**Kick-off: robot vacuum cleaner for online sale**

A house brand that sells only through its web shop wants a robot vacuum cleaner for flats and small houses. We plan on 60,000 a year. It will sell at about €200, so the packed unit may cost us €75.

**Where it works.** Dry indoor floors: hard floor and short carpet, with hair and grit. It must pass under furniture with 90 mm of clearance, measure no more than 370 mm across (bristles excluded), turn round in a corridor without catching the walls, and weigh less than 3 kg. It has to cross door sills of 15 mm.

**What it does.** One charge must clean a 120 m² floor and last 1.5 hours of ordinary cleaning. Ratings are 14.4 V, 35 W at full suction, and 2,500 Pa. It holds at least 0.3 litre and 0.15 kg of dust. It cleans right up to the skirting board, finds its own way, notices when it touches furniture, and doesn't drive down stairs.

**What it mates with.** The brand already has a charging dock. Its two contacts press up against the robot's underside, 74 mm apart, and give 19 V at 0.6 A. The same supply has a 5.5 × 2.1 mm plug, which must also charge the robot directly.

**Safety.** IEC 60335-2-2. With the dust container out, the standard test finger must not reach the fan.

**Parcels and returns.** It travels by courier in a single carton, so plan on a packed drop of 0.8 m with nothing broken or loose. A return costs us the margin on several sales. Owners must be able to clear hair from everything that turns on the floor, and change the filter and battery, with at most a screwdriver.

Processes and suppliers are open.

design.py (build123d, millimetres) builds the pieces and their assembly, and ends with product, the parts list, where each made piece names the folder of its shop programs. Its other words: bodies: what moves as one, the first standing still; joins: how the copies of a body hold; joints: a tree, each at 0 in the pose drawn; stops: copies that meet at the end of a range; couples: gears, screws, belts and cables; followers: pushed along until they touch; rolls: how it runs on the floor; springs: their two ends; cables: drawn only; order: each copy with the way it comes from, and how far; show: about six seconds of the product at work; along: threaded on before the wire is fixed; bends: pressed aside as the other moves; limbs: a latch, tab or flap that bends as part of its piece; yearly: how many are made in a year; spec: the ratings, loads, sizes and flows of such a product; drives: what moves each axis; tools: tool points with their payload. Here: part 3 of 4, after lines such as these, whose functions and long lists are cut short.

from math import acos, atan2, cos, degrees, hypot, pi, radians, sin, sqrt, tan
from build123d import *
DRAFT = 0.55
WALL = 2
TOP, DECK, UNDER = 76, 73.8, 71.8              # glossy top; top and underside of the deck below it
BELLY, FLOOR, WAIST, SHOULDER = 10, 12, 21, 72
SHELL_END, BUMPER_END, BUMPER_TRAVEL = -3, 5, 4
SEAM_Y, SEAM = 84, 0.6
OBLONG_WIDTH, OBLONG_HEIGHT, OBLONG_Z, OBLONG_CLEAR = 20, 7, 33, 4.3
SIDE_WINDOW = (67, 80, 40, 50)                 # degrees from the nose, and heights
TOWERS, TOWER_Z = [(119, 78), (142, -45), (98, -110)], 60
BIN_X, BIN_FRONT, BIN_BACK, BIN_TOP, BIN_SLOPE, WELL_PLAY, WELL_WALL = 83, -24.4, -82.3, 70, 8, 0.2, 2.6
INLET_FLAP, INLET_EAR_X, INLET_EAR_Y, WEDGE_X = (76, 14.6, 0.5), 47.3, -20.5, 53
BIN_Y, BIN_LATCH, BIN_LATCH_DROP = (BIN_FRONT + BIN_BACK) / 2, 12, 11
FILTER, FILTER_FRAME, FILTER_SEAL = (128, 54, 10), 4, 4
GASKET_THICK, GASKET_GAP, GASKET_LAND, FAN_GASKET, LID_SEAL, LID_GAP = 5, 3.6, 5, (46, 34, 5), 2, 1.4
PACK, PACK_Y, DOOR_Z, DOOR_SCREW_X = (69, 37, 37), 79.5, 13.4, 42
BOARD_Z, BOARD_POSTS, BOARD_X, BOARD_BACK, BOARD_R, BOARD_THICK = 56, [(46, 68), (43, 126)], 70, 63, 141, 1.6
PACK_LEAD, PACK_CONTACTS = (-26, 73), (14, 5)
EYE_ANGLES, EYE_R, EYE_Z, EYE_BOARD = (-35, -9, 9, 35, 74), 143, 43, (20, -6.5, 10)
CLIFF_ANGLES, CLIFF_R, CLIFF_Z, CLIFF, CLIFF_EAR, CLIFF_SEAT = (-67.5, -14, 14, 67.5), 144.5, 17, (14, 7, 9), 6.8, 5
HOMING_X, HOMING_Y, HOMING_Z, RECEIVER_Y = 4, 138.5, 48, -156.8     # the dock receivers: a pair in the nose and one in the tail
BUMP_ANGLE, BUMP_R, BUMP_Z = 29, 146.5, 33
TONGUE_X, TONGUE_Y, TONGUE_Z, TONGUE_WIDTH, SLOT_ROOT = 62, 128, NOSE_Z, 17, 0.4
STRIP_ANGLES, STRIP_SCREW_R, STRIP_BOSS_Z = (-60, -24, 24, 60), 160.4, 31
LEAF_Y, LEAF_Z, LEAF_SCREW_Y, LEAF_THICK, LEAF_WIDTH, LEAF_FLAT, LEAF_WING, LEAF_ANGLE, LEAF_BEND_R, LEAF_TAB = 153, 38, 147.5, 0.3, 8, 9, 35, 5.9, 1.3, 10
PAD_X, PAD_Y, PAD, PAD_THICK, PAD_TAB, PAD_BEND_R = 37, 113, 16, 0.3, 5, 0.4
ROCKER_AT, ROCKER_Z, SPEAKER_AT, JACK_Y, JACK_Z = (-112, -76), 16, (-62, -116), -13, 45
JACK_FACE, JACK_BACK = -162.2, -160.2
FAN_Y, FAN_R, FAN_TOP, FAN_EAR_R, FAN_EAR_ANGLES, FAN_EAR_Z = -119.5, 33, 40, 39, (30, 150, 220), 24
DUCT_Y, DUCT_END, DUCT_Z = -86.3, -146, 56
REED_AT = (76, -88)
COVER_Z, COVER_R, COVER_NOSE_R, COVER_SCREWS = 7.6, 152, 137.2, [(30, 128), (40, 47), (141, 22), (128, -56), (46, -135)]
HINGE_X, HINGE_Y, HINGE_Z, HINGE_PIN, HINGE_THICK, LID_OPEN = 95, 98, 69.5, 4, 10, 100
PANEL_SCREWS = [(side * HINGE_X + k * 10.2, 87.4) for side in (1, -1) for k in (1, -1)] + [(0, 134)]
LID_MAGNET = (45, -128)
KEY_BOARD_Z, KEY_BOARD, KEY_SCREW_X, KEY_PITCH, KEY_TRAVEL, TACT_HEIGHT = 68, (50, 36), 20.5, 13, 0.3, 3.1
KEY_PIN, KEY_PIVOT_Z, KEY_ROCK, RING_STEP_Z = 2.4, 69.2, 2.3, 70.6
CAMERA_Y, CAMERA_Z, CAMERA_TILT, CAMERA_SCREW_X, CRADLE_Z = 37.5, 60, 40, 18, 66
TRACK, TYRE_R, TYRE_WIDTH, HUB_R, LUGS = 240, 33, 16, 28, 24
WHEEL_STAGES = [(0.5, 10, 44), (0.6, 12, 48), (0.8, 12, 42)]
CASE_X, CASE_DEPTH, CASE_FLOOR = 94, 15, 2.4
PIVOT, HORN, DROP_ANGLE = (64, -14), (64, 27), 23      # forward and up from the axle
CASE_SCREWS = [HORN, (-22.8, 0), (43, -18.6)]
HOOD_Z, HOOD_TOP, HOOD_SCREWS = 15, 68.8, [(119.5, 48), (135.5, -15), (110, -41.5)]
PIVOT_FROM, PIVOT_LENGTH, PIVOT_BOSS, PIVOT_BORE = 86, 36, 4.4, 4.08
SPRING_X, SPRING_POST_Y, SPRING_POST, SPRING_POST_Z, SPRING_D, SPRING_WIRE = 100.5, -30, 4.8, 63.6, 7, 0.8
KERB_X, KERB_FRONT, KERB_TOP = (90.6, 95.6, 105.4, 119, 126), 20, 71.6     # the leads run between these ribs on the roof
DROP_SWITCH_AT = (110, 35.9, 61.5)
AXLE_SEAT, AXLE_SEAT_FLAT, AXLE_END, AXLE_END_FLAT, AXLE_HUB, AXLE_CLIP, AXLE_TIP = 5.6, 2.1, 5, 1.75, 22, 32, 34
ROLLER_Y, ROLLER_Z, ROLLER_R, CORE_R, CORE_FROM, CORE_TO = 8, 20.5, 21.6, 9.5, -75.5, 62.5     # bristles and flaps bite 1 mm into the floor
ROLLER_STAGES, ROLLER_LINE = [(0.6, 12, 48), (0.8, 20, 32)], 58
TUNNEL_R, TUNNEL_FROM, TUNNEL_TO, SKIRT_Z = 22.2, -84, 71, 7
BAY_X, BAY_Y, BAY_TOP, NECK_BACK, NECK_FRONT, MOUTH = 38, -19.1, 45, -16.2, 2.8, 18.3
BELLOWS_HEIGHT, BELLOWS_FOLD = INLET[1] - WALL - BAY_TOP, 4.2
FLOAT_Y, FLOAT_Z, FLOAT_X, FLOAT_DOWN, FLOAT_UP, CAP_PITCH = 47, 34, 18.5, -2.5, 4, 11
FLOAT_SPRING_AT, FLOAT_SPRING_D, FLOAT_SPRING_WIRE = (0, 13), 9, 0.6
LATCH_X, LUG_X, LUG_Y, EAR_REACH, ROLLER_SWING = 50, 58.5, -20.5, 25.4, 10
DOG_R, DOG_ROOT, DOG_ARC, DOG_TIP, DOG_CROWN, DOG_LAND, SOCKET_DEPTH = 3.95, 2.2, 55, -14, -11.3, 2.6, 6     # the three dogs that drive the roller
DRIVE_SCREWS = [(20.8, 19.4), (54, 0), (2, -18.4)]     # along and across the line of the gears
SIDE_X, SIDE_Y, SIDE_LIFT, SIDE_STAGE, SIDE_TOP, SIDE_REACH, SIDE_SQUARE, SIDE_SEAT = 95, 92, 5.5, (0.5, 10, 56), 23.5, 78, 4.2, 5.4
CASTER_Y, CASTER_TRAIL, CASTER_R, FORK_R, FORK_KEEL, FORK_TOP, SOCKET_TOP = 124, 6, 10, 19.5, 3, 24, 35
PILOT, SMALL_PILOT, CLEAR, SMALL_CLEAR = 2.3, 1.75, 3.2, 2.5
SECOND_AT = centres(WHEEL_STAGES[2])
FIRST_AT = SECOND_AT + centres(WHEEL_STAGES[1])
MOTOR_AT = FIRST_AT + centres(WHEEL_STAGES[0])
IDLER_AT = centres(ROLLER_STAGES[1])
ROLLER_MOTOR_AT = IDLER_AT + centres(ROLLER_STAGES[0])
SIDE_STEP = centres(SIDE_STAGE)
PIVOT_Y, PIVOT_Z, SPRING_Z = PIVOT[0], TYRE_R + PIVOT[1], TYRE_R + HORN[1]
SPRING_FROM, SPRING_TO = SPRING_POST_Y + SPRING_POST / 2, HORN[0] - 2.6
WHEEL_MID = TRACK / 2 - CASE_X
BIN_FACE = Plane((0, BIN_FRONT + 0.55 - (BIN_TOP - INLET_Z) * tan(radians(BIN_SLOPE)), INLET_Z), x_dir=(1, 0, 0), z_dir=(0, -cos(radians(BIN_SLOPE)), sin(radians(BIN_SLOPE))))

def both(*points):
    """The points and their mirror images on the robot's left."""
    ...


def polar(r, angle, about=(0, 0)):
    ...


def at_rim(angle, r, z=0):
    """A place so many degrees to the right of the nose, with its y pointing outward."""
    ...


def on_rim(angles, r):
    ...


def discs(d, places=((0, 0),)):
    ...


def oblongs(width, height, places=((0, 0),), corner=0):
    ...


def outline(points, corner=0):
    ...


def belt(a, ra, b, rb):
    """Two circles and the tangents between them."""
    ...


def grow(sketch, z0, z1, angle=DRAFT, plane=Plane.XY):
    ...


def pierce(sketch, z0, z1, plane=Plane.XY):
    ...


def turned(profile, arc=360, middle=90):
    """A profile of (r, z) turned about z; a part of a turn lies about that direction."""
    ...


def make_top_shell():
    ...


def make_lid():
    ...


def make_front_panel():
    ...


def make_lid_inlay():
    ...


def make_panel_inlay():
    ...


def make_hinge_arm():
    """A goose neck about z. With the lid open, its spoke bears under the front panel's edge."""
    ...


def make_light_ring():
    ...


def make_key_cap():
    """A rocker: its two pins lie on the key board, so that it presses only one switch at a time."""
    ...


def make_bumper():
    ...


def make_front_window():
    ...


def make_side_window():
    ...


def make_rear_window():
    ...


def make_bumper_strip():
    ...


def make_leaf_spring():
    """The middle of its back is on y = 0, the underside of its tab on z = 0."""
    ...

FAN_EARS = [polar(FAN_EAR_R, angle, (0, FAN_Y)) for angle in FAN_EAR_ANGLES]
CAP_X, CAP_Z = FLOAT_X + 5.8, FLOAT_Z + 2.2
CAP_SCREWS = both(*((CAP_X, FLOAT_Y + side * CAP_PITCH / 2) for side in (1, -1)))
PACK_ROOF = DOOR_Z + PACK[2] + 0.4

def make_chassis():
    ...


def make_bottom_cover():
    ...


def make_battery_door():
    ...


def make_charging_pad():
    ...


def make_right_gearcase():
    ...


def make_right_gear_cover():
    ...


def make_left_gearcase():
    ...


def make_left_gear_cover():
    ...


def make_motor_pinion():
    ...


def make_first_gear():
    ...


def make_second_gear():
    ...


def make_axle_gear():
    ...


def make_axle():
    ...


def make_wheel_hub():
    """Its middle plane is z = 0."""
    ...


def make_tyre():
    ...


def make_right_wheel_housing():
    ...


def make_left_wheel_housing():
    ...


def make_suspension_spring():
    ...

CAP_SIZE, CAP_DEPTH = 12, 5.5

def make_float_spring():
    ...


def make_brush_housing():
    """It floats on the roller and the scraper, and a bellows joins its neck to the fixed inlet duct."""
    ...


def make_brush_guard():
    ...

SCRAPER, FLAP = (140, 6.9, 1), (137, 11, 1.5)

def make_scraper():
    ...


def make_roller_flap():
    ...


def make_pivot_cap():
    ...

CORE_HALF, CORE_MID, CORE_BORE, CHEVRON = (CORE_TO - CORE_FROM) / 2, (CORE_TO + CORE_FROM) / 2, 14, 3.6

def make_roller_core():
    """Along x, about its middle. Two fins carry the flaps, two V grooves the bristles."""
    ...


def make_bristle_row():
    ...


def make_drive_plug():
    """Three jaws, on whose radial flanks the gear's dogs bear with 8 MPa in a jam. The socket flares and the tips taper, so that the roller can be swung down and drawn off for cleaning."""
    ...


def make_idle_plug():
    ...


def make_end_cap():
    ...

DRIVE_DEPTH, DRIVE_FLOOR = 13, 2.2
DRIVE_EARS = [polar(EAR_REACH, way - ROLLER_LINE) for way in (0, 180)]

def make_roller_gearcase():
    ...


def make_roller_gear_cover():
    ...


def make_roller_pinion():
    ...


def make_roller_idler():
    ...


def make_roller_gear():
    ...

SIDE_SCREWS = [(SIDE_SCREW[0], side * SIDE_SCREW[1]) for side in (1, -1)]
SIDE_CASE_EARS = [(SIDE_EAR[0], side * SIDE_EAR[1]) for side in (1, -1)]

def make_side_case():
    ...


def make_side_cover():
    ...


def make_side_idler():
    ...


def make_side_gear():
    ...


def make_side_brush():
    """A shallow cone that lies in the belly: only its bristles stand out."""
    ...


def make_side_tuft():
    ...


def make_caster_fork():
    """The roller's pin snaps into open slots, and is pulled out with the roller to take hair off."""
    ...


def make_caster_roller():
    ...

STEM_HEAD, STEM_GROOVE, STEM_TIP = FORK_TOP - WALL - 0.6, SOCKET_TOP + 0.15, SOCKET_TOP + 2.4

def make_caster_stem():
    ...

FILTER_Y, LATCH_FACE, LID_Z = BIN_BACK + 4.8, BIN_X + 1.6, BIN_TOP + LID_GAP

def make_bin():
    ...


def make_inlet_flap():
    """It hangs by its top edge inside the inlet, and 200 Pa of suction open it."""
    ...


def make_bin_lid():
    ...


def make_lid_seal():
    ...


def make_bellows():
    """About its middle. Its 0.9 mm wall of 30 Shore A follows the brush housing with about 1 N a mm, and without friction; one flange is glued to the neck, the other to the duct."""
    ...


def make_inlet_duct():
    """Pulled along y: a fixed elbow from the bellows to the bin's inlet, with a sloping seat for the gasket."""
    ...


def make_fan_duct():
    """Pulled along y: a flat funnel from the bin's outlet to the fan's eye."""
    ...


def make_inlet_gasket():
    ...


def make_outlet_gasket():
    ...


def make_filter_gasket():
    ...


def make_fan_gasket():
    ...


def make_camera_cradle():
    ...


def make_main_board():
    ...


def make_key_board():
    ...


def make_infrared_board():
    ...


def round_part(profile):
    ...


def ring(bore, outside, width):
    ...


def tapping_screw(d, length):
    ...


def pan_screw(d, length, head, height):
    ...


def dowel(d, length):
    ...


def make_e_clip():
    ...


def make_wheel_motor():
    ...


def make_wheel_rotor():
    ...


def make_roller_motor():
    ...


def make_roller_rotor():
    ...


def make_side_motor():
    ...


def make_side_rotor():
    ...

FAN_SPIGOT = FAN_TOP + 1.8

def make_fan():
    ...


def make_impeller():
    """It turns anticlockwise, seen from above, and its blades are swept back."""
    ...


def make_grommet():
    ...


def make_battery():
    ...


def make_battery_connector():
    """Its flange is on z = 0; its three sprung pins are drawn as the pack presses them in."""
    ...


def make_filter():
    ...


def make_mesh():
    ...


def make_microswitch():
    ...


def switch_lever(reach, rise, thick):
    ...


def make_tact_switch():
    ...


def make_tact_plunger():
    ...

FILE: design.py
def make_cliff_sensor():
    with BuildPart() as sensor:
        extrude(oblongs(*CLIFF[:2]), CLIFF[2])
        pierce(discs(3.4, both((3, 0))), 0, 2)
        grow(oblongs(8, 3.4), CLIFF[2], CLIFF[2] + 4, 0)
        grow(belt((0, 0), 2.6, (0, -CLIFF_EAR), 2.6) - discs(SMALL_CLEAR, [(0, -CLIFF_EAR)]), CLIFF_SEAT, CLIFF_SEAT + 1.5, 0)
    return sensor.part


def make_camera():
    with BuildPart() as camera:
        extrude(oblongs(22, 19, corner=1), 6)
        add(turned([(0, 6), (5, 6), (5, 11.5), (4.5, 12), (3, 12), (2, 11.3), (0, 11.6)]))
    return camera.part


def make_dock_receiver():
    with BuildPart() as receiver:
        extrude(oblongs(7, 6, corner=0.5), 4)
    return receiver.part


def make_reed_switch():
    with BuildPart() as reed:
        extrude(oblongs(3, 3), 16)
    return reed.part


def make_speaker():
    return round_part([(0, 1.5), (12.5, 0.5), (12.5, 0), (14, 0), (14, 2.6), (8, 3.4), (8, 5.5), (0, 5.5)])


def make_rocker():
    with BuildPart() as switch:
        grow(oblongs(21, 15), 0, 2, 0)
        grow(oblongs(19, 12.7), -11, 0, 0)  # its snap wings are left out
        grow(oblongs(0.8, 4.8, both((3.5, 0))), -17.1, -11, 0)
        grow(outline([(-8.3, 2), (8.3, 2), (8.3, 5.1), (-8.3, 3.1)]), -5, 5, 0, Plane.XZ)
    return switch.part


def make_jack():
    return round_part([(0, -13), (3.25, -13), (3.25, -8), (4, -8), (4, 0), (5, 0), (5, 2), (2.85, 2), (2.85, -7), (1, -7), (1, 0), (0, 0)])  # takes a 5.5 x 2.1 plug


def make_jack_nut():
    with BuildPart() as nut:
        with BuildSketch():
            RegularPolygon(6.5, 6, major_radius=False)
            Circle(4, mode=Mode.SUBTRACT)
        extrude(amount=4)
    return nut.part


# ---------------------------------------------------------------- Places

FLIP = Rot(180, 0, 0)
SIDES = ("right", "left")
WHEELS = [Plane((side * CASE_X, 0, TYRE_R), x_dir=(0, 1, 0), z_dir=(side, 0, 0)).location for side in (1, -1)]
DRIVE = Plane((TUNNEL_TO, ROLLER_Y, ROLLER_Z), x_dir=(0, *polar(1, ROLLER_LINE)), z_dir=(1, 0, 0)).location
ROLLER_TURN = 45
ROLLER = Pos(CORE_MID, ROLLER_Y, ROLLER_Z) * Rot(ROLLER_TURN, 0, 0)
SIDE_DRIVES = [Pos(SIDE_X, SIDE_Y, SIDE_LIFT) * Rot(0, 0, 180), Pos(-SIDE_X, SIDE_Y, SIDE_LIFT)]
BRUSH_TURNS = (27, -27)
CASTER = Pos(0, CASTER_Y)
BUMP_SWITCHES = [at_rim(side * BUMP_ANGLE, BUMP_R, BUMP_Z) * Rot(-90, 0, 90 + 90 * side) for side in (1, -1)]  # their levers point to the nose
DROP_SWITCHES = [Plane((side * DROP_SWITCH_AT[0], *DROP_SWITCH_AT[1:]), x_dir=(0, 0, -1), z_dir=(0, 1, 0)).location for side in (1, -1)]
TACTS = [Pos(0, SEAM_Y + side * KEY_PITCH / 2, KEY_BOARD_Z) for side in (1, -1)]
CAMERA = Pos(0, CAMERA_Y + 1, CAMERA_Z - tan(radians(CAMERA_TILT))) * Rot(-CAMERA_TILT, 0, 0)
RECEIVERS = [Pos(0, RECEIVER_Y, OBLONG_Z) * Rot(90 - DRAFT, 0, 0), *(Pos(x, y, HOMING_Z) * Rot(DRAFT - 90, 0, 0) for x, y in both((HOMING_X, HOMING_Y)))]
FILTER_AT = Pos(0, FILTER_Y, FLOOR + WALL) * Rot(DRAFT, 0, 0)
ALONG_X, AGAINST_X = Rot(0, 90, 0), Rot(0, -90, 0)

def meshed(stage, wheel_turn):
    """How a pinion stands that lies on +x of its wheel."""
    return 180 + 180 / stage[1] - wheel_turn * stage[2] / stage[1]


def spot(x, y=0, z=0, turn=0):
    return Pos(x, y, z) * Rot(0, 0, turn)


SECOND_TURN = meshed(WHEEL_STAGES[2], 0)
FIRST_TURN = meshed(WHEEL_STAGES[1], SECOND_TURN)
IDLER_TURN = meshed(ROLLER_STAGES[1], 0)
SIDE_TURNS = [meshed(SIDE_STAGE, turn) for turn in BRUSH_TURNS]

if __name__ == "__main__":
    screw, small_screw, long_small_screw = tapping_screw(2.9, 9.5), tapping_screw(2.2, 6.5), tapping_screw(2.2, 9.5)
    m3, m26, washer, clip = pan_screw(3, 6, 5.6, 2.4), pan_screw(2.6, 5, 4.5, 1.7), ring(3.2, 7, 0.5), make_e_clip()
    motor_pinion, first_gear, second_gear, axle_gear, axle = make_motor_pinion(), make_first_gear(), make_second_gear(), make_axle_gear(), make_axle()
    hub, tyre, wheel_motor, wheel_rotor, spring = make_wheel_hub(), make_tyre(), make_wheel_motor(), make_wheel_rotor(), make_suspension_spring()
    side_case, side_cover, side_idler, side_gear = make_side_case(), make_side_cover(), make_side_idler(), make_side_gear()
    side_motor, side_rotor, side_brush, tuft = make_side_motor(), make_side_rotor(), make_side_brush(), make_side_tuft()
    hinge_arm, pad, eye, cliff, microswitch = make_hinge_arm(), make_charging_pad(), make_infrared_board(), make_cliff_sensor(), make_microswitch()
    flap, bristles, cap, grommet, tact, plunger = make_roller_flap(), make_bristle_row(), make_pivot_cap(), make_grommet(), make_tact_switch(), make_tact_plunger()
    bump_lever, drop_lever, receiver, wide_washer = switch_lever(22, 5.3, 0.3), switch_lever(5.5, 3.5, 0.2), make_dock_receiver(), ring(3.2, 12, 0.8)
    assembly = Compound(children=[
        Location() * make_chassis(),  # Chassis-1
        Location() * make_top_shell(),  # Top shell-1
        *[Pos(x, y, TOWER_Z - WALL) * FLIP * screw for x, y in both(*TOWERS)],  # Shell screw
        Location() * make_front_panel(),  # Front panel-1
        Location() * make_panel_inlay(),  # Panel inlay-1
        *[Pos(x, y, CRADLE_Z) * FLIP * small_screw for x, y in PANEL_SCREWS],  # Panel screw
        Location() * make_lid(),  # Lid-1
        Location() * make_lid_inlay(),  # Lid inlay-1
        *[Pos(x, y, DECK) * ring(0, 8, 1) for x, y in both(LID_MAGNET)],  # Lid magnet
        *[Pos(x, y, DECK - 2.2) * ring(0, 8, 2) for x, y in both(LID_MAGNET)],  # Deck magnet
        *[Plane((x, y, HINGE_Z), x_dir=(0, 1, 0), z_dir=(1, 0, 0)).location * hinge_arm for x, y in both((HINGE_X, HINGE_Y))],  # Hinge arm
        Pos(0, SEAM_Y) * make_light_ring(),  # Light ring-1
        Pos(0, SEAM_Y) * make_key_cap(),  # Key cap-1
        Pos(0, SEAM_Y, KEY_BOARD_Z - BOARD_THICK) * make_key_board(),  # Key board-1
        *[place * tact for place in TACTS],  # Key switch
        *[place * plunger for place in TACTS],  # Key plunger
        *[Pos(x, y, KEY_BOARD_Z - BOARD_THICK) * FLIP * small_screw for x, y in both((KEY_SCREW_X, SEAM_Y))],  # Key board screw
        Location() * make_camera_cradle(),  # Camera cradle-1
        CAMERA * make_camera(),  # Camera-1
        *[Pos(x, y, CRADLE_Z - WALL) * FLIP * small_screw for x, y in both((CAMERA_SCREW_X, CAMERA_Y + 3))],  # Cradle screw
        Rot(0, 0, 180) * make_rear_window(),  # Rear window-1
        *[place * receiver for place in RECEIVERS],  # Dock receiver
        Pos(JACK_FACE, JACK_Y, JACK_Z) * AGAINST_X * make_jack(),  # Charging socket-1
        Pos(JACK_BACK + 0.05, JACK_Y, JACK_Z) * ALONG_X * make_jack_nut(),  # Socket nut-1
        Location() * make_bumper(),  # Bumper-1
        Location() * make_front_window(),  # Front window-1
        Rot(0, 0, -(SIDE_WINDOW[0] + SIDE_WINDOW[1]) / 2) * make_side_window(),  # Side window-1
        Location() * make_bumper_strip(),  # Bumper strip-1
        *[Pos(x, y, WAIST - WALL) * FLIP * small_screw for x, y in on_rim(STRIP_ANGLES, STRIP_SCREW_R)],  # Strip screw
        *[Pos(x, y, TONGUE_Z - 1) * wide_washer for x, y in both((TONGUE_X, TONGUE_Y))],  # Tongue washer
        *[Pos(x, y, TONGUE_Z - 1) * FLIP * screw for x, y in both((TONGUE_X, TONGUE_Y))],  # Tongue screw
        Pos(0, LEAF_Y, LEAF_Z) * make_leaf_spring(),  # Leaf spring-1
        Pos(0, LEAF_SCREW_Y, LEAF_Z + LEAF_THICK) * screw,  # Leaf screw-1
        *[place * microswitch for place in BUMP_SWITCHES],  # Bumper switch
        *[place * bump_lever for place in BUMP_SWITCHES],  # Bumper lever
        WHEELS[0] * make_right_gearcase(),  # Right gearcase-1
        WHEELS[1] * make_left_gearcase(),  # Left gearcase-1
        WHEELS[0] * make_right_gear_cover(),  # Right gear cover-1
        WHEELS[1] * make_left_gear_cover(),  # Left gear cover-1
        *[w * Pos(x, side * y, CASE_DEPTH + WALL) * long_small_screw for w, side in zip(WHEELS, (1, -1)) for x, y in CASE_SCREWS],  # Gearcase screw
        *[w * spot(MOTOR_AT, turn=turn) * wheel_motor for w, turn in zip(WHEELS, (0, 180))],  # Wheel motor
        *[w * Pos(MOTOR_AT, 0) * wheel_rotor for w in WHEELS],  # Wheel rotor
        *[w * Pos(MOTOR_AT, y, CASE_FLOOR) * washer for w in WHEELS for y in (8.5, -8.5)],  # Wheel motor washer
        *[w * Pos(MOTOR_AT, y, CASE_FLOOR + 0.5) * m3 for w in WHEELS for y in (8.5, -8.5)],  # Wheel motor screw
        *[w * spot(MOTOR_AT, 0, 2.8, meshed(WHEEL_STAGES[0], FIRST_TURN)) * motor_pinion for w in WHEELS],  # Motor pinion
        *[w * Pos(x, 0, 0.9) * dowel(2, 15) for w in WHEELS for x in (FIRST_AT, SECOND_AT)],  # Gear pin
        *[w * spot(FIRST_AT, 0, 3.2, FIRST_TURN) * first_gear for w in WHEELS],  # First gear
        *[w * spot(SECOND_AT, 0, 14.4, SECOND_TURN) * FLIP * second_gear for w in WHEELS],  # Second gear
        *[w * axle_gear for w in WHEELS],  # Axle gear
        *[w * axle for w in WHEELS],  # Axle
        *[w * Pos(0, 0, -1) * ring(4, 5.6, 4) for w in WHEELS],  # Case bearing inner
        *[w * Pos(0, 0, -1) * ring(6, 9, 4) for w in WHEELS],  # Case bearing outer
        *[w * Pos(0, 0, CASE_DEPTH) * ring(5, 6.9, 5) for w in WHEELS],  # Cover bearing inner
        *[w * Pos(0, 0, CASE_DEPTH) * ring(7.3, 11, 5) for w in WHEELS],  # Cover bearing outer
        *[w * Pos(0, 0, WHEEL_MID) * hub for w in WHEELS],  # Wheel hub
        *[w * Pos(0, 0, WHEEL_MID) * tyre for w in WHEELS],  # Tyre
        *[w * Pos(0, 0, AXLE_CLIP) * clip for w in WHEELS],  # Axle clip
        *[w * Pos(PIVOT[0], side * PIVOT[1], PIVOT_FROM - CASE_X) * dowel(4, PIVOT_LENGTH) for w, side in zip(WHEELS, (1, -1))],  # Pivot pin
        Location() * make_right_wheel_housing(),  # Right wheel housing-1
        Location() * make_left_wheel_housing(),  # Left wheel housing-1
        *[Pos(x, y, HOOD_Z - WALL) * FLIP * screw for x, y in both(*HOOD_SCREWS)],  # Module screw
        *[Pos(x, y, SPRING_Z) * Rot(-90, 0, 0) * spring for x, y in both((SPRING_X, SPRING_FROM))],  # Suspension spring
        *[Pos(x, y, SPRING_POST_Z) * washer for x, y in both((SPRING_X, SPRING_POST_Y))],  # Spring washer
        *[Pos(x, y, SPRING_POST_Z + 0.5) * small_screw for x, y in both((SPRING_X, SPRING_POST_Y))],  # Spring screw
        *[place * microswitch for place in DROP_SWITCHES],  # Drop switch
        *[place * drop_lever for place in DROP_SWITCHES],  # Drop lever
        Location() * make_brush_housing(),  # Brush housing-1
        Pos(*FLOAT_SPRING_AT, BAY_TOP) * make_float_spring(),  # Float spring-1
        Location() * make_brush_guard(),  # Brush guard-1
        Pos(CORE_MID + 1, ROLLER_Y - MOUTH, SKIRT_Z - 0.1 - SCRAPER[1] / 2) * Rot(-90, 0, 0) * make_scraper(),  # Scraper-1
        *[Pos(x, y, CAP_Z) * cap for x, y in both((CAP_X, FLOAT_Y))],  # Pivot cap
        *[Pos(x, y, CAP_Z + WALL) * small_screw for x, y in CAP_SCREWS],  # Cap screw
        DRIVE * make_roller_gearcase(),  # Roller gearcase-1
        *[DRIVE * Pos(x, y, DRIVE_FLOOR) * long_small_screw for x, y in DRIVE_EARS],  # Ear screw
        DRIVE * make_roller_gear_cover(),  # Roller gear cover-1
        *[DRIVE * Pos(x, y, DRIVE_DEPTH + WALL) * long_small_screw for x, y in DRIVE_SCREWS],  # Drive cover screw
        DRIVE * Pos(ROLLER_MOTOR_AT, 0) * make_roller_motor(),  # Roller motor-1
        DRIVE * Pos(ROLLER_MOTOR_AT, 0) * make_roller_rotor(),  # Roller rotor-1
        *[DRIVE * Pos(ROLLER_MOTOR_AT, y, DRIVE_FLOOR) * m26 for y in (8, -8)],  # Roller motor screw
        DRIVE * spot(ROLLER_MOTOR_AT, 0, 2.5, meshed(ROLLER_STAGES[0], IDLER_TURN)) * make_roller_pinion(),  # Roller pinion-1
        DRIVE * Pos(IDLER_AT, 0, 0.9) * dowel(3, 13),  # Idler pin-1
        DRIVE * spot(IDLER_AT, 0, 3, IDLER_TURN) * make_roller_idler(),  # Roller idler-1
        DRIVE * make_roller_gear(),  # Roller gear-1
        DRIVE * Pos(0, 0, DRIVE_FLOOR - 5) * ring(8, 10.6, 5),  # Drive bearing inner-1
        DRIVE * Pos(0, 0, DRIVE_FLOOR - 5) * ring(11, 16, 5),  # Drive bearing outer-1
        ROLLER * make_roller_core(),  # Roller core-1
        *[ROLLER * Rot(turn, 0, 0) * Pos(0, ROLLER_R - 0.2 - FLAP[1] / 2, 0.9) * flap for turn in (0, 180)],  # Roller flap
        *[ROLLER * Rot(turn, 0, 0) * bristles for turn in (0, 180)],  # Bristle row
        DRIVE * Pos(0, 0, CORE_TO - TUNNEL_TO) * make_drive_plug(),  # Drive plug-1
        Pos(CORE_FROM, ROLLER_Y, ROLLER_Z) * AGAINST_X * make_idle_plug(),  # Idle plug-1
        Pos(TUNNEL_FROM + 1.8, ROLLER_Y, ROLLER_Z) * ALONG_X * dowel(2.99, 14),  # Roller pin-1
        Pos(TUNNEL_FROM + 0.3, ROLLER_Y, ROLLER_Z) * ALONG_X * make_end_cap(),  # End cap-1
        Pos(TUNNEL_FROM + CAP_DEPTH - 3, ROLLER_Y, ROLLER_Z) * ALONG_X * ring(3, 4.3, 3),  # Cap bearing inner-1
        Pos(TUNNEL_FROM + CAP_DEPTH - 3, ROLLER_Y, ROLLER_Z) * ALONG_X * ring(4.7, 7, 3),  # Cap bearing outer-1
        *[s * side_case for s in SIDE_DRIVES],  # Side case
        *[s * side_cover for s in SIDE_DRIVES],  # Side cover
        *[s * Pos(x, y, SIDE_TOP + WALL) * small_screw for s in SIDE_DRIVES for x, y in SIDE_SCREWS],  # Side cover screw
        *[s * Pos(x, y, SIDE_TOP + WALL) * screw for s in SIDE_DRIVES for x, y in SIDE_CASE_EARS],  # Side drive screw
        *[s * Pos(2 * SIDE_STEP, 0, SIDE_TOP + WALL) * FLIP * side_motor for s in SIDE_DRIVES],  # Side motor
        *[s * Pos(2 * SIDE_STEP, 0, SIDE_TOP + WALL) * FLIP * side_rotor for s in SIDE_DRIVES],  # Side rotor
        *[s * Pos(2 * SIDE_STEP, y, SIDE_TOP) * FLIP * m26 for s in SIDE_DRIVES for y in (8.5, -8.5)],  # Side motor screw
        *[s * spot(2 * SIDE_STEP, 0, SIDE_TOP - 0.3, meshed(SIDE_STAGE, turn)) * FLIP * motor_pinion for s, turn in zip(SIDE_DRIVES, SIDE_TURNS)],  # Side pinion
        *[s * Pos(SIDE_STEP, 0, FLOOR + 0.9) * dowel(2, 11) for s in SIDE_DRIVES],  # Side pin
        *[s * spot(SIDE_STEP, 0, SIDE_TOP - 1, turn) * FLIP * side_idler for s, turn in zip(SIDE_DRIVES, SIDE_TURNS)],  # Side idler
        *[s * Rot(0, 0, turn) * side_gear for s, turn in zip(SIDE_DRIVES, BRUSH_TURNS)],  # Side gear
        *[s * Rot(0, 0, turn) * side_brush for s, turn in zip(SIDE_DRIVES, BRUSH_TURNS)],  # Side brush
        *[s * Rot(0, 0, turn + 120 * k) * tuft for s, turn in zip(SIDE_DRIVES, BRUSH_TURNS) for k in range(3)],  # Side tuft
        *[s * Pos(0, 0, 4) * FLIP * long_small_screw for s in SIDE_DRIVES],  # Brush screw
        CASTER * make_caster_fork(),  # Caster fork-1
        CASTER * make_caster_stem(),  # Caster stem-1
        CASTER * Pos(0, 0, STEM_GROOVE) * clip,  # Caster clip-1
        CASTER * Pos(0, -CASTER_TRAIL, CASTER_R) * ALONG_X * make_caster_roller(),  # Caster roller-1
        CASTER * Pos(-14, -CASTER_TRAIL, CASTER_R) * ALONG_X * dowel(3, 28),  # Caster pin-1
        Location() * make_bin(),  # Bin-1
        Location() * make_bin_lid(),  # Bin lid-1
        Pos(0, BIN_Y, LID_Z - LID_SEAL) * make_lid_seal(),  # Lid seal-1
        BIN_FACE.location * Pos(0, 0.4, WALL) * make_inlet_flap(),  # Inlet flap-1
        FILTER_AT * make_filter(),  # Filter-1
        FILTER_AT * Pos(0, 0, FILTER[1] / 2) * Rot(90, 0, 0) * make_filter_gasket(),  # Filter gasket-1
        FILTER_AT * Pos(0, FILTER[2]) * make_mesh(),  # Mesh-1
        Pos(REED_AT[0], BIN_BACK + 6, FLOOR + WALL) * ring(0, 6, 5),  # Bin magnet-1
        Pos(*REED_AT, FLOOR) * make_reed_switch(),  # Bin switch-1
        Location() * make_inlet_duct(),  # Inlet duct-1
        Pos(0, 0, BAY_TOP + BELLOWS_HEIGHT / 2) * make_bellows(),  # Bellows-1
        BIN_FACE.location * Pos(0, 0, -GASKET_GAP) * make_inlet_gasket(),  # Inlet gasket-1
        Location() * make_fan_duct(),  # Fan duct-1
        Pos(0, DUCT_Y, DUCT_Z) * Rot(-90, 0, 0) * make_outlet_gasket(),  # Outlet gasket-1
        Pos(0, FAN_Y, FAN_SPIGOT) * make_fan_gasket(),  # Fan gasket-1
        Pos(0, FAN_Y) * make_fan(),  # Fan-1
        Pos(0, FAN_Y) * make_impeller(),  # Impeller-1
        *[Pos(x, y, FAN_EAR_Z) * grommet for x, y in FAN_EARS],  # Grommet
        *[Pos(x, y, FAN_EAR_Z + 4.5) * washer for x, y in FAN_EARS],  # Fan washer
        *[Pos(x, y, FAN_EAR_Z + 5) * small_screw for x, y in FAN_EARS],  # Fan screw
        Pos(0, 0, BOARD_Z) * make_main_board(),  # Main board-1
        *[Pos(x, y, BOARD_Z + BOARD_THICK) * screw for x, y in both(*BOARD_POSTS)],  # Board screw
        *[at_rim(angle, EYE_R, EYE_Z) * eye for angle in EYE_ANGLES],  # Infrared board
        *[at_rim(angle, EYE_R, EYE_Z + BOARD_THICK) * small_screw for angle in EYE_ANGLES],  # Infrared screw
        *[at_rim(angle, CLIFF_R, CLIFF_Z) * cliff for angle in CLIFF_ANGLES],  # Cliff sensor
        *[at_rim(angle, CLIFF_R - CLIFF_EAR, CLIFF_Z + CLIFF_SEAT + 1.5) * small_screw for angle in CLIFF_ANGLES],  # Cliff screw
        *[Pos(x, y, BELLY) * pad for x, y in both((PAD_X, PAD_Y))],  # Charging pad
        Pos(0, PACK_Y, DOOR_Z + PACK[2] / 2) * make_battery(),  # Battery-1
        Pos(*PACK_LEAD, PACK_ROOF + WALL) * make_battery_connector(),  # Battery connector-1
        Location() * make_bottom_cover(),  # Bottom cover-1
        *[Pos(x, y, BELLY) * FLIP * small_screw for x, y in both(*COVER_SCREWS)],  # Cover screw
        Location() * make_battery_door(),  # Battery door-1
        *[Pos(x, y, BELLY + 1.9) * FLIP * small_screw for x, y in both((DOOR_SCREW_X, PACK_Y))],  # Door screw
        Pos(*ROCKER_AT, ROCKER_Z) * FLIP * make_rocker(),  # Power switch-1
        Pos(*SPEAKER_AT, FLOOR) * make_speaker(),  # Speaker-1
    ])


# ---------------------------------------------------------------- Product

UP, DOWN, AHEAD, RIGHT, LEFT = [0, 0, 1], [0, 0, -1], [0, 1, 0], [1, 0, 0], [-1, 0, 0]
BLACK, GLOSS, SMOKED, IVORY = "#26282a plastic", "#1b1b1d glossy plastic", "#2c2c30 glossy plastic", "#ece8dc plastic"
MADE = [
    ("ABS", BLACK, ["Chassis", "Bottom cover", "Battery door", "Bumper strip", "Hinge arm", "Camera cradle",
                    "Right wheel housing", "Left wheel housing", "Wheel hub", "Brush housing", "Side brush"]),
    ("PA6-GF30", BLACK, ["Right gearcase", "Left gearcase", "Right gear cover", "Left gear cover", "Roller gearcase"]),
    ("PA6", BLACK, ["Roller gear cover"]),
    ("ABS", "#303436 plastic", ["Top shell", "Bumper"]),
    ("ABS", GLOSS, ["Lid", "Front panel"]),
    ("ABS", "grey plastic", ["Fan duct", "Inlet duct", "Brush guard", "Roller core", "Drive plug", "Idle plug", "Bin lid"]),
    ("PA6", "#2f4f9a plastic", ["Side case", "Side cover"]),
    ("ABS", "clear", ["Bin"]),
    ("PC", SMOKED, ["Lid inlay", "Panel inlay", "Key cap", "Front window", "Side window", "Rear window"]),
    ("PC", "#35b8bd plastic", ["Light ring"]),
    ("acetal (POM)", IVORY, ["Motor pinion", "Second gear", "Roller pinion", "Roller gear", "Side gear", "End cap", "Pivot cap", "Caster roller"]),
    ("acetal (POM)", BLACK, ["Caster fork"]),
    ("PA6", IVORY, ["First gear", "Axle gear", "Roller idler", "Side idler"]),
    ("TPE", "dark grey rubber", ["Tyre"]),
    ("rubber", "dark grey rubber", ["Scraper", "Roller flap", "Bellows", "Inlet flap"]),
    ("foam", "black foam", ["Inlet gasket", "Outlet gasket", "Filter gasket", "Fan gasket", "Lid seal"]),
    ("free-cutting steel 11SMnPb30", "blackened steel", ["Axle"]),
    ("cold-heading steel C10C", "zinc steel", ["Caster stem"]),
    ("stainless spring steel 301", "stainless steel", ["Leaf spring"]),
    ("stainless steel 304", "stainless steel", ["Suspension spring", "Float spring"]),
    ("brass C260", "nickel", ["Charging pad"]),
    ("FR4", "green", ["Main board", "Key board", "Infrared board"]),
]
STANDARD = {
    "TAPPING 2.9x9.5": ["Shell screw", "Tongue screw", "Leaf screw", "Module screw", "Side drive screw", "Board screw"],
    "TAPPING 2.2x6.5": ["Panel screw", "Key board screw", "Cradle screw", "Strip screw", "Spring screw", "Cap screw", "Side cover screw", "Infrared screw",
                        "Cover screw", "Door screw", "Fan screw", "Cliff screw"],
    "TAPPING 2.2x9.5": ["Gearcase screw", "Drive cover screw", "Brush screw", "Ear screw"],
    "ISO7089 M3": ["Fan washer", "Spring washer", "Wheel motor washer"], "DIN6799 3.2": ["Axle clip", "Caster clip"], "ISO4035 M8x1": ["Socket nut"],
    "ISO2338 2x15": ["Gear pin"], "ISO2338 2x11": ["Side pin"], "ISO2338 3x13": ["Idler pin"], "ISO2338 3x28": ["Caster pin"],
    "BEARING 683": ["Cap bearing inner", "Cap bearing outer"], "BEARING 684": ["Case bearing inner", "Case bearing outer"],
    "BEARING 685": ["Cover bearing inner", "Cover bearing outer"], "BEARING 688": ["Drive bearing inner", "Drive bearing outer"],
    "MAGNET 6x5": ["Bin magnet"], "MAGNET 8x2": ["Deck magnet"], "MAGNET 8x1": ["Lid magnet"], "SWITCH rocker": ["Power switch"], "JACK 5.5x2.1": ["Charging socket"],
}
# name: (what is bought, material, finish, grams)
UNITS = {
    "Wheel motor": ("DC motor 370, 12 V 4 W 6000 rpm, with Hall encoder and knurled shaft", "steel", "zinc steel", 38),
    "Wheel rotor": ("DC motor 370, 12 V 4 W 6000 rpm, with Hall encoder and knurled shaft", "steel", "steel", 18),
    "Roller motor": ("DC motor 385, 14.4 V 10 W 8500 rpm, with knurled shaft", "steel", "zinc steel", 48), "Roller rotor": ("DC motor 385, 14.4 V 10 W 8500 rpm, with knurled shaft", "steel", "steel", 24),
    "Side motor": ("DC motor 500, 12 V 1.5 W 5600 rpm, with knurled shaft", "steel", "zinc steel", 30), "Side rotor": ("DC motor 500, 12 V 1.5 W 5600 rpm, with knurled shaft", "steel", "steel", 15),
    "Fan": ("brushless fan motor with blower and driver, 14.4 V 20 W 2500 Pa", "PBT-GF30", BLACK, 85), "Impeller": ("brushless fan motor with blower and driver, 14.4 V 20 W 2500 Pa", "PBT-GF30", "grey plastic", 30),
    "Bumper switch": ("lever microswitch 12.8 mm, long lever", "PA6", BLACK, 0.6), "Bumper lever": ("lever microswitch 12.8 mm, long lever", "stainless spring steel 301", "stainless steel", 0.2),
    "Drop switch": ("lever microswitch 12.8 mm, 0.2 mm leaf", "PA6", BLACK, 0.6), "Drop lever": ("lever microswitch 12.8 mm, 0.2 mm leaf", "stainless spring steel 301", "stainless steel", 0.1),
    "Key switch": ("tactile switch 6 x 6 x 3.1, 2.6 N", "PA6", "stainless steel", 0.15), "Key plunger": ("tactile switch 6 x 6 x 3.1, 2.6 N", "PA6", BLACK, 0.02),
    "Battery": ("lithium-ion battery pack 4S1P 18650, 14.4 V 2600 mAh, with protection, thermistor and contact pads", "steel", "#2a6fd0 plastic", 213),
    "Battery connector": ("battery connector, 3 spring-loaded pins 5 A", "PA6", BLACK, 1),
    "Camera": ("navigation camera module 5 V 1 W with vision processor", "FR4", BLACK, 6),
    "Cliff sensor": ("infrared reflective cliff sensor module 3.3 V", "PC", SMOKED, 2),
    "Dock receiver": ("infrared receiver 38 kHz 3.3 V", "PC", SMOKED, 0.4),
    "Bin switch": ("reed switch, moulded, 16 mm", "PA6", BLACK, 0.4),
    "Speaker": ("loudspeaker 28 mm 8 ohm 1 W", "steel", "zinc steel", 7),
    "Filter": ("pleated filter cassette H11 128 x 54 x 10", "card", "white", 16),
    "Mesh": ("nylon mesh screen in frame 128 x 54", "PA6", "grey plastic", 4),
    "Pivot pin": ("knurled pin 4 x 36, knurled at its outer end", "steel", "steel", 3.5),
    "Roller pin": ("knurled pin 3 h8 x 14, knurled at one end", "steel", "steel", 0.8), "Tongue washer": ("wide washer 3.2 x 12 x 0.8", "steel", "zinc steel", 0.7),
    "Wheel motor screw": ("pan head screw M3 x 6 with locking patch", "steel", "zinc steel", 0.6),
    "Roller motor screw": ("pan head screw M2.6 x 5 with locking patch", "steel", "zinc steel", 0.3),
    "Side motor screw": ("pan head screw M2.6 x 5 with locking patch", "steel", "zinc steel", 0.3),
    "Grommet": ("rubber grommet 7 x 2, bore 4.5", "rubber", "black rubber", 0.4),
    "Bristle row": ("nylon strip brush 135 mm", "PA6", BLACK, 2.5),
    "Side tuft": ("nylon bristle tuft 75 mm", "PA6", BLACK, 0.5),
}

pieces = {name: {"folder": name.lower().replace(" ", "_"), "material": material, "finish": finish} for material, finish, names in MADE for name in names}
pieces |= {name: {"bought": bought} for bought, names in STANDARD.items() for name in names}
pieces |= {name: dict(zip(("bought", "material", "finish", "grams"), unit)) for name, unit in UNITS.items()}
pieces["Side pinion"] = pieces["Motor pinion"]
pieces["Charging pad"]["set"] = True
for name in ("Leaf spring", "Bumper lever", "Drop lever", "Side tuft", "Bristle row"):
    pieces[name]["flexible"] = True
for name, d, pitch, apart, length in (("Wheel motor", 3, 0.5, 17, 6), ("Roller motor", 2.6, 0.45, 16, 5), ("Side motor", 2.6, 0.45, 17, 5)):
    pieces[f"{name} screw"]["threads"] = [{"male": True, "d": d, "pitch": pitch, "from": [0, 0, 0], "to": [0, 0, -length]}]
    pieces[name]["threads"] = [{"male": False, "d": d, "pitch": pitch, "from": [0, y, 0], "to": [0, y, -4]} for y in (apart / 2, -apart / 2)]


def some(name, count, group=1):
    """The copies of one piece in the first, second, ... group of that many."""
    return [f"{name}-{count * (group - 1) + k + 1}" for k in range(count)]


def one(*names, n=1):
    return [f"{name}-{n}" for name in names]


def hinge(name, on, at, axis, moves=None, **more):
    return {"name": name, "type": "hinge", "on": on, "moves": moves or name, "at": list(at), "axis": axis, **more}


def geared(follows, drive, stage, small, large):
    return {"follows": follows, "drive": drive, "ratio": -stage[2] / stage[1], "between": [small, large]}


def put(copies, way, travel=40):
    return {"put": [copies] if isinstance(copies, str) else copies, "from": list(way), "travel": travel}


def group(name, *steps):
    return {"group": name, "steps": [{"put": [steps[0]]}, *steps[1:]]}


bodies = {
    "frame": ["Chassis-1"],
    "lid": [*one("Lid", "Lid inlay"), *some("Hinge arm", 2), *some("Lid magnet", 2)],
    "key": ["Key cap-1"], "home plunger": ["Key plunger-1"], "start plunger": ["Key plunger-2"],
    "bumper": [*one("Bumper", "Front window", "Side window", "Bumper strip"), *some("Strip screw", 4)],
    "bin": one("Bin", "Bin lid", "Lid seal", "Inlet flap", "Filter", "Filter gasket", "Mesh", "Bin magnet"),
    "fan": ["Impeller-1"],
    "caster": one("Caster fork", "Caster stem", "Caster clip", "Caster pin"),
    "caster roller": ["Caster roller-1"],
    "brush head": [*one("Brush housing", "Brush guard", "Scraper", "Roller gearcase", "Roller gear cover", "Roller motor", "Idler pin", "End cap",
                        "Drive bearing outer", "Cap bearing outer"), *some("Ear screw", 2), *some("Drive cover screw", 3), *some("Roller motor screw", 2)],
    "roller": [*one("Roller core", "Drive plug", "Idle plug", "Roller pin", "Roller gear", "Drive bearing inner", "Cap bearing inner"), *some("Roller flap", 2), *some("Bristle row", 2)],
    "roller idler": ["Roller idler-1"],
    "roller rotor": one("Roller rotor", "Roller pinion"),
}
PLUNGERS, BIN_WAY = ("home plunger", "start plunger"), [0, *polar(1, 90 - BIN_SLOPE / 2)]
joints = [
    # A hand moves the lid, but two pairs of magnets keep it shut, and open it leans on its stop past centre
    hinge("lid", "frame", (0, HINGE_Y, HINGE_Z), LEFT, range=[0, LID_OPEN], holds_by="hand"),
    hinge("key", "frame", (0, SEAM_Y, KEY_PIVOT_Z), LEFT, range=[-KEY_ROCK, KEY_ROCK], holds_by=["Key switch-1", "Key plunger-1"]),
    *({"name": name, "type": "slide", "on": "frame", "moves": name, "at": list(place.position), "axis": DOWN, "range": [0, KEY_TRAVEL]} for name, place in zip(PLUNGERS, TACTS)),
    # Struck on one side, the bumper also gives sideways in its slots
    {"name": "bumper", "type": "slide", "on": "frame", "moves": "bumper", "at": [0, TONGUE_Y, TONGUE_Z], "axis": [0, -1, 0], "range": [0, BUMPER_TRAVEL]},
    {"name": "bin", "type": "slide", "on": "frame", "moves": "bin", "at": [0, BIN_Y, FLOOR], "axis": BIN_WAY, "range": [0, 70], "comes_out": True, "holds_by": "hand", "after": {"lid": LID_OPEN}},
    hinge("fan", "frame", (0, FAN_Y, 20), UP),
    hinge("caster swivel", "frame", (0, CASTER_Y, FORK_TOP + 5), UP, "caster"),
    hinge("caster roller", "caster", (0, CASTER_Y - CASTER_TRAIL, CASTER_R), LEFT),
    hinge("brush float", "frame", (0, FLOAT_Y, FLOAT_Z), LEFT, "brush head", range=[FLOAT_DOWN, FLOAT_UP], lifted=True),
    hinge("roller", "brush head", (0, ROLLER_Y, ROLLER_Z), LEFT),  # it sweeps backward, over the scraper
    hinge("roller idler", "brush head", (DRIVE * Pos(IDLER_AT, 0, 7)).position, LEFT),
    hinge("roller rotor", "brush head", (DRIVE * Pos(ROLLER_MOTOR_AT, 0)).position, LEFT),
]
stops = [
    {"joint": "lid", "at": 0, "between": ["Lid-1", "Top shell-1"]}, {"joint": "lid", "at": LID_OPEN, "between": ["Hinge arm-1", "Front panel-1"]},
    {"joint": "bumper", "at": 0, "between": ["Bumper strip-1", "Chassis-1"]}, {"joint": "bumper", "at": BUMPER_TRAVEL, "between": ["Bumper-1", "Chassis-1"]},
    {"joint": "bin", "at": 0, "between": ["Bin-1", "Chassis-1"]},
    {"joint": "brush float", "at": FLOAT_DOWN, "between": ["Brush housing-1", "Chassis-1"]}, {"joint": "brush float", "at": FLOAT_UP, "between": ["Brush housing-1", "Top shell-1"]},
]
couples = [geared("roller idler", "roller", ROLLER_STAGES[1], "Roller idler-1", "Roller gear-1"), geared("roller rotor", "roller idler", ROLLER_STAGES[0], "Roller pinion-1", "Roller idler-1")]
# Ratings are the motor's times the gearing: wheels 3 and 14 mN m x 61.6 x 0.75, roller 8 and 45 mN m x 6.4 x 0.85, side brushes 1.2 and 6 mN m x 31.4 x 0.8
drives = [
    {"joint": "roller", "by": one("Roller motor", "Roller rotor"), "rated": 0.043, "peak": 0.24, "speed": 7200},
    {"joint": "fan", "by": one("Fan", "Impeller"), "rated": 0.008, "peak": 0.015, "speed": 108000},
]
springs = [{"copy": "Leaf spring-1", "from": ["frame", [0, LEAF_SCREW_Y, LEAF_Z]], "to": ["bumper", [LEAF_FLAT + LEAF_WING, LEAF_Y + 3.8, LEAF_Z - 8]]},
           {"copy": "Float spring-1", "from": ["frame", [*FLOAT_SPRING_AT, UNDER]], "to": ["brush head", [*FLOAT_SPRING_AT, BAY_TOP]]}]
bends = [["Leaf spring-1", "Bumper-1"], ["Bellows-1", "Brush housing-1"]]
followers = [{"joint": name, "between": [f"Key plunger-{n}", "Key cap-1"], "toward": -1} for n, name in enumerate(PLUNGERS, 1)]
FLAP_ROOT = 5.2
limbs = [{"name": "inlet flap", "of": "Inlet flap-1", "box": [[-INLET_FLAP[0], -INLET_FLAP[1], -1], [INLET_FLAP[0], FLAP_ROOT, 2]], "at": list((BIN_FACE.location * Pos(0, FLAP_ROOT + 0.4, WALL + INLET_FLAP[2])).position),
          "axis": LEFT, "range": [0, 70]}]
# Every weld is ultrasonic; inlays and gaskets are self-adhesive.
joins = [
    ["Panel inlay-1", "Front panel-1", "glue"], ["Lid inlay-1", "Lid-1", "glue"], ["Camera-1", "Camera cradle-1", "glue"],
    ["Rear window-1", "Top shell-1", "glue"], ["Front window-1", "Bumper-1", "glue"], ["Side window-1", "Bumper-1", "glue"],
    ["Brush guard-1", "Brush housing-1", "snap"], ["Scraper-1", "Brush guard-1", "glue"], ["Inlet gasket-1", "Inlet duct-1", "glue"], ["Bellows-1", "Inlet duct-1", "glue"],
    ["Roller pinion-1", "Roller rotor-1", "press"], ["Idler pin-1", "Roller gearcase-1", "press"], ["Drive bearing outer-1", "Roller gearcase-1", "press"],
    ["Drive bearing inner-1", "Roller gear-1", "press"], ["Cap bearing outer-1", "End cap-1", "press"],
    ["Roller pin-1", "Idle plug-1", "press"], ["Idle plug-1", "Roller core-1", "weld"], ["Drive plug-1", "Roller core-1", "weld"],
    ["Caster stem-1", "Caster fork-1", "press"], ["Caster pin-1", "Caster fork-1", "snap"], ["Caster clip-1", "Caster stem-1", "snap"],
    ["Bin lid-1", "Bin-1", "snap"], ["Bin magnet-1", "Bin-1", "glue"], ["Bin switch-1", "Chassis-1", "glue"],
    ["Outlet gasket-1", "Fan duct-1", "glue"], ["Fan gasket-1", "Fan-1", "glue"], ["Speaker-1", "Chassis-1", "glue"], ["Power switch-1", "Chassis-1", "snap"],
    ["Filter gasket-1", "Filter-1", "glue"], ["Lid seal-1", "Bin lid-1", "glue"], ["Inlet flap-1", "Bin-1", "glue"], *([name, "Chassis-1", "glue"] for name in some("Dock receiver", 3)),
]
modules = []

for n, (side, way) in enumerate(zip(SIDES, (1, -1)), 1):
    case, cover, housing = one(*(f"{side.title()} {name}" for name in ("gearcase", "gear cover", "wheel housing")))
    arm, wheel, brush, out, inward = f"{side} arm", f"{side} wheel", f"{side} brush", [way, 0, 0], [-way, 0, 0]
    bodies |= {
        arm: [case, cover, *one("Wheel motor", "Case bearing outer", "Cover bearing outer", n=n),
              *some("Gearcase screw", 3, n), *some("Wheel motor screw", 2, n), *some("Wheel motor washer", 2, n), *some("Gear pin", 2, n)],
        wheel: one("Axle", "Axle gear", "Wheel hub", "Tyre", "Axle clip", "Case bearing inner", "Cover bearing inner", n=n),
        f"{side} second gear": one("Second gear", n=n), f"{side} first gear": one("First gear", n=n), f"{wheel} rotor": one("Wheel rotor", "Motor pinion", n=n),
        brush: [*one("Side gear", "Side brush", "Brush screw", n=n), *some("Side tuft", 3, n)],
        f"{brush} idler": one("Side idler", n=n), f"{brush} rotor": one("Side rotor", "Side pinion", n=n),
    }
    joints += [
        hinge(f"{side} suspension", "frame", (way * TRACK / 2, PIVOT_Y, PIVOT_Z), RIGHT, arm, range=[0, DROP_ANGLE], lifted=True),
        *(hinge(name, arm, (way * (CASE_X + z), y, TYRE_R), LEFT)
          for name, y, z in ((wheel, 0, 9), (f"{side} second gear", SECOND_AT, 9), (f"{side} first gear", FIRST_AT, 9), (f"{wheel} rotor", MOTOR_AT, 0))),
        *(hinge(name, "frame", (way * (SIDE_X - k * SIDE_STEP), SIDE_Y, 18), [0, 0, way]) for k, name in enumerate((brush, f"{brush} idler", f"{brush} rotor"))),
    ]
    stops += [{"joint": f"{side} suspension", "at": at, "between": [piece, housing]} for at, piece in ((0, cover), (DROP_ANGLE, case))]
    couples += [
        geared(f"{side} second gear", wheel, WHEEL_STAGES[2], *one("Second gear", "Axle gear", n=n)),
        geared(f"{side} first gear", f"{side} second gear", WHEEL_STAGES[1], *one("First gear", "Second gear", n=n)),
        geared(f"{wheel} rotor", f"{side} first gear", WHEEL_STAGES[0], *one("Motor pinion", "First gear", n=n)),
        geared(f"{brush} idler", brush, SIDE_STAGE, *one("Side idler", "Side gear", n=n)),
        geared(f"{brush} rotor", f"{brush} idler", SIDE_STAGE, *one("Side pinion", "Side idler", n=n)),
    ]
    drives += [
        {"joint": wheel, "by": one("Wheel motor", "Wheel rotor", n=n), "rated": 0.14, "peak": 0.64, "speed": 520},
        {"joint": brush, "by": one("Side motor", "Side rotor", n=n), "rated": 0.03, "peak": 0.15, "speed": 960},
    ]
    springs += [{"copy": f"Suspension spring-{n}", "from": ["frame", [way * SPRING_X, SPRING_FROM, SPRING_Z]], "to": [arm, [way * SPRING_X, SPRING_TO, SPRING_Z]]}]
    bends += [[f"Bumper lever-{n}", "Bumper-1"], [f"Drop lever-{n}", cover], [f"Drop lever-{n}", case]]
    joins += [[f"{a}-{n}", b if b[-1].isdigit() else f"{b}-{n}", how] for a, b, how in (
        ("Hinge arm", "Lid-1", "weld"), ("Key switch", "Key board-1", "solder"), ("Lid magnet", "Lid-1", "glue"), ("Deck magnet", "Top shell-1", "glue"),
        ("Charging pad", "Chassis-1", "stake"),  # its two tabs are folded over
        ("Pivot pin", housing, "press"), ("Wheel hub", "Axle", "press"), ("Case bearing outer", case, "press"), ("Cover bearing outer", cover, "press"),
        ("Case bearing inner", "Axle", "press"), ("Cover bearing inner", "Axle", "press"), ("Axle gear", "Axle", "press"), ("Axle clip", "Axle", "snap"),
        ("Tyre", "Wheel hub", "overmould"), ("Motor pinion", "Wheel rotor", "press"), ("Side pinion", "Side rotor", "press"), ("Side pin", "Side case", "press"),
        ("Roller flap", "Roller core-1", "glue"), ("Bristle row", "Roller core-1", "glue"))]
    joins += [[pin, case, "press"] for pin in some("Gear pin", 2, n)] + [[tuft_name, f"Side brush-{n}", "glue"] for tuft_name in some("Side tuft", 3, n)]
    modules += [
        group(f"{side} cover", cover, put(one("Cover bearing inner", "Cover bearing outer", n=n), inward, 15)),
        group(f"{side} axle", f"Axle-{n}", put(f"Axle gear-{n}", inward, 20)),
        group(f"{side} tyre and hub", f"Wheel hub-{n}", {"put": [f"Tyre-{n}"], "in_place": "poured"}),  # injected round the hub in a second mould
        group(f"{side} gearbox", case, put(one("Wheel motor", "Wheel rotor", n=n), inward, 20), put(some("Wheel motor washer", 2, n), out, 20), put(some("Wheel motor screw", 2, n), out, 25),
              put(f"Motor pinion-{n}", out, 20), put(some("Gear pin", 2, n), out, 20), put(one("Case bearing inner", "Case bearing outer", n=n), out, 20), put(f"First gear-{n}", out, 20),
              put(f"@{side} axle", out, 20), put(f"Second gear-{n}", out), put(f"@{side} cover", out), put(some("Gearcase screw", 3, n), out, 25),
              put(f"@{side} tyre and hub", out, 25), put(f"Axle clip-{n}", [0, -1, 0], 8)),
        group(f"{side} module", housing, {"put": [f"@{side} gearbox"], "turn": {"at": [0, PIVOT_Y, PIVOT_Z], "axis": RIGHT, "angle": 18}, "path": [[0, -2, -6], [0, 0, -60]]},
              put(f"Pivot pin-{n}", out, 45), put(f"Suspension spring-{n}", UP, 20), put(f"Spring washer-{n}", UP, 20), put(f"Spring screw-{n}", UP, 20),
              put(one("Drop switch", "Drop lever", n=n), UP, 25)),
        group(f"{side} side motor", f"Side cover-{n}", put(one("Side motor", "Side rotor", n=n), UP, 15), put(some("Side motor screw", 2, n), DOWN, 15), put(f"Side pinion-{n}", DOWN, 15)),
        group(f"{side} side drive", f"Side case-{n}", put(f"Side pin-{n}", UP, 20), put(f"Side gear-{n}", UP, 25), put(f"Side idler-{n}", UP, 20),
              put(f"@{side} side motor", UP, 20), put(some("Side cover screw", 2, n), UP, 30)),
        group(brush, f"Side brush-{n}", put(some("Side tuft", 3, n), DOWN, 10)),
    ]

order = [
    *modules,
    group("caster roller", "Caster roller-1", put("Caster pin-1", RIGHT)),
    group("caster", "Caster fork-1", put("Caster stem-1", DOWN), put("@caster roller", DOWN, 25)),
    group("end cap", "End cap-1", put(one("Cap bearing inner", "Cap bearing outer"), RIGHT, 10)),
    group("roller", "Roller core-1", put("Drive plug-1", RIGHT, 15), put("Idle plug-1", LEFT, 15), put("Roller pin-1", LEFT, 20),
          *(put(f"{name}-{n}", [0, *polar(1, ROLLER_TURN + turn)], 25) for name in ("Bristle row", "Roller flap") for n, turn in ((1, 90), (2, 270))), put("@end cap", LEFT, 15)),
    group("roller drive", "Roller gearcase-1", put(one("Roller motor", "Roller rotor"), LEFT, 20), put(some("Roller motor screw", 2), RIGHT, 20), put("Roller pinion-1", RIGHT, 20),
          put(one("Drive bearing inner", "Drive bearing outer"), RIGHT, 20), put("Idler pin-1", RIGHT, 20), put("Roller idler-1", RIGHT, 20), put("Roller gear-1", RIGHT, 30),
          put("Roller gear cover-1", RIGHT, 10), put(some("Drive cover screw", 3), RIGHT, 15)),
    group("brush head", "Brush housing-1", put("@roller drive", RIGHT, 50), put(some("Ear screw", 2), RIGHT, 25)),
    group("inlet", "Inlet duct-1", put("Inlet gasket-1", [0, -1, 0], 10), put("Bellows-1", DOWN, 10)),
    group("guard", "Brush guard-1", put("Scraper-1", DOWN, 10)),
    group("blower", "Fan gasket-1", put(one("Fan", "Impeller"), DOWN, 10), put(some("Grommet", 3), UP, 25)),
    group("duct", "Fan duct-1", put("Outlet gasket-1", AHEAD, 10)),
    group("filter", "Filter-1", put("Filter gasket-1", [0, -1, 0], 10)),
    group("bin lid", "Bin lid-1", put("Lid seal-1", DOWN, 25)),
    group("bin", "Bin-1", put("Bin magnet-1", UP, 65), put("Inlet flap-1", UP, 25), put("@filter", UP, 65), put("Mesh-1", UP, 65), put("@bin lid", UP, 20)),
    group("lid", "Lid-1", put("Lid inlay-1", UP, 10), put(some("Hinge arm", 2) + some("Lid magnet", 2), DOWN, 10)),
    group("panel", "Front panel-1", put("Panel inlay-1", UP, 10)),
    group("keys", "Key board-1", *(put(one("Key switch", "Key plunger", n=n), UP, 10) for n in (1, 2))),
    group("camera", "Camera cradle-1", put("Camera-1", UP, 25)),
    group("top", "Top shell-1", put("Rear window-1", AHEAD, 15), put("Charging socket-1", LEFT, 20), put("Socket nut-1", RIGHT, 15),
          put(some("Deck magnet", 2), UP, 10), put("@lid", UP, 35), put("@panel", UP, 15), put(some("Panel screw", 5), DOWN, 20), put("Light ring-1", DOWN, 20), put("Key cap-1", DOWN, 20), put("@keys", DOWN, 20),
          put(some("Key board screw", 2), DOWN, 20), put("@camera", DOWN, 25), put(some("Cradle screw", 2), DOWN, 20)),
    group("bumper", "Bumper-1", put("Front window-1", [0, -1, 0], 30), put("Side window-1", LEFT, 30)),
    {"put": ["Chassis-1"]},
    put(some("Charging pad", 2), DOWN, 15), put("Power switch-1", DOWN, 30), put(some("Cliff sensor", 4) + some("Dock receiver", 3) + one("Speaker", "Bin switch", "Battery connector"), UP, 65), put(some("Cliff screw", 4), UP, 60),
    *(put(one("Bumper switch", "Bumper lever", n=n), UP, 45) for n in (1, 2)),
    put("@caster", DOWN), put("Caster clip-1", LEFT, 10),
    *(put(f"@{side} module", UP, 80) for side in SIDES), put(some("Module screw", 6), DOWN, 20),
    put("@brush head", UP, 75), put(some("Pivot cap", 2), UP, 55), put(some("Cap screw", 4), UP, 55), put("@inlet", UP, 30),
    *(put(f"@{side} side drive", UP, 75) for side in SIDES), put(some("Side drive screw", 4), UP, 60),
    put("@blower", UP, 65), put(some("Fan washer", 3), UP, 50), put(some("Fan screw", 3), UP, 60), put("@duct", UP, 40),
    put("Leaf spring-1", UP, 50), put("Leaf screw-1", UP, 45), put(some("Infrared board", 5), UP, 35), put(some("Infrared screw", 5), UP, 35),
    put("Main board-1", UP, 25), put(some("Board screw", 4), UP, 25), put("Float spring-1", UP, 25), put("@bin", BIN_WAY, 65),
    put("@top", UP, 60), put(some("Shell screw", 6), DOWN, 65),
    put("@bumper", AHEAD, 170), put("Bumper strip-1", DOWN, 20), put(some("Strip screw", 4), DOWN, 20), put(some("Tongue washer", 2), DOWN, 10), put(some("Tongue screw", 2), DOWN, 20),
    put("Bottom cover-1", DOWN, 20), put(some("Cover screw", 10), DOWN, 15),
    put("Battery-1", DOWN, 50), put("Battery door-1", DOWN, 15), put(some("Door screw", 2), DOWN, 15),
    {"put": ["@roller"], "turn": {"at": [TUNNEL_TO + DOG_CROWN, ROLLER_Y, ROLLER_Z], "axis": [0, -1, 0], "angle": ROLLER_SWING},
     "path": [[-8, 0, -8 * tan(radians(ROLLER_SWING))], [0, 0, -50]]},
    put("@guard", DOWN, 25),
    *(put(f"@{side} brush", DOWN, 15) for side in SIDES), put(some("Brush screw", 2), DOWN, 15),
]

# Rails: PACK 14.4 V, 2.4 A at full suction and about 4 A with one drive jammed, from the battery through its sprung connector, a 5 A fuse and the power switch;
#   CHARGE 19 V 0.6 A, from the pads or the socket, each through a diode of its own, then a 1.5 A fuse and a surge clamp. A BQ24610 charges the pack from it
#   with 0.5 A to 16.8 V, watching the pack's thermistor; it needs neither the controller nor the power switch, and revives a flat pack;
#   5 V 1 A from the step-down converter, which PACK or CHARGE feeds, for camera and speaker; 3.3 V 0.4 A from the regulator, for controller, radio, gyroscope and sensors.
#   The controller switches camera, radio and amplifier off when the robot rests.
# Wheel motors (1.2 A peak): an H-bridge each; their Hall encoders go to timer inputs, in the same six-wire leads.
# Roller motor (2.5 A peak) and side motors (0.5 A peak): a low-side switch, a freewheel diode and a shunt that senses a jam, each.
# Fan (1.5 A): PACK, a speed input and a tacho output, in a four-wire lead. Cliff sensors and infrared boards: 3.3 V, a pulse output and an analogue input each.
# Bumper, drop and bin switches, keys and the three dock receivers: controller inputs. Camera: 5 V and a serial port. Speaker: the amplifier.
# No brakes and no stop button: the power switch cuts PACK to every drive.
ROOF_Z, ARCH_Z, LOW_ARCH_Z = (HOOD_TOP + UNDER) / 2, BOARD_Z + 13.5, BOARD_Z + 11
INNER_LANE, OUTER_LANE = sum(KERB_X[:2]) / 2, sum(KERB_X[3:]) / 2


def headings(points, first):
    """Straight out of the plug, then smoothly from point to point; level runs stay level."""
    chords = [(b - a).normalized() for a, b in zip(points, points[1:])]
    return [first, first, *(Vector(a.X + b.X, a.Y + b.Y, (a.Z + b.Z) * (a.Z * b.Z != 0)).normalized() for a, b in zip(chords[1:], chords[2:])), chords[-1]]
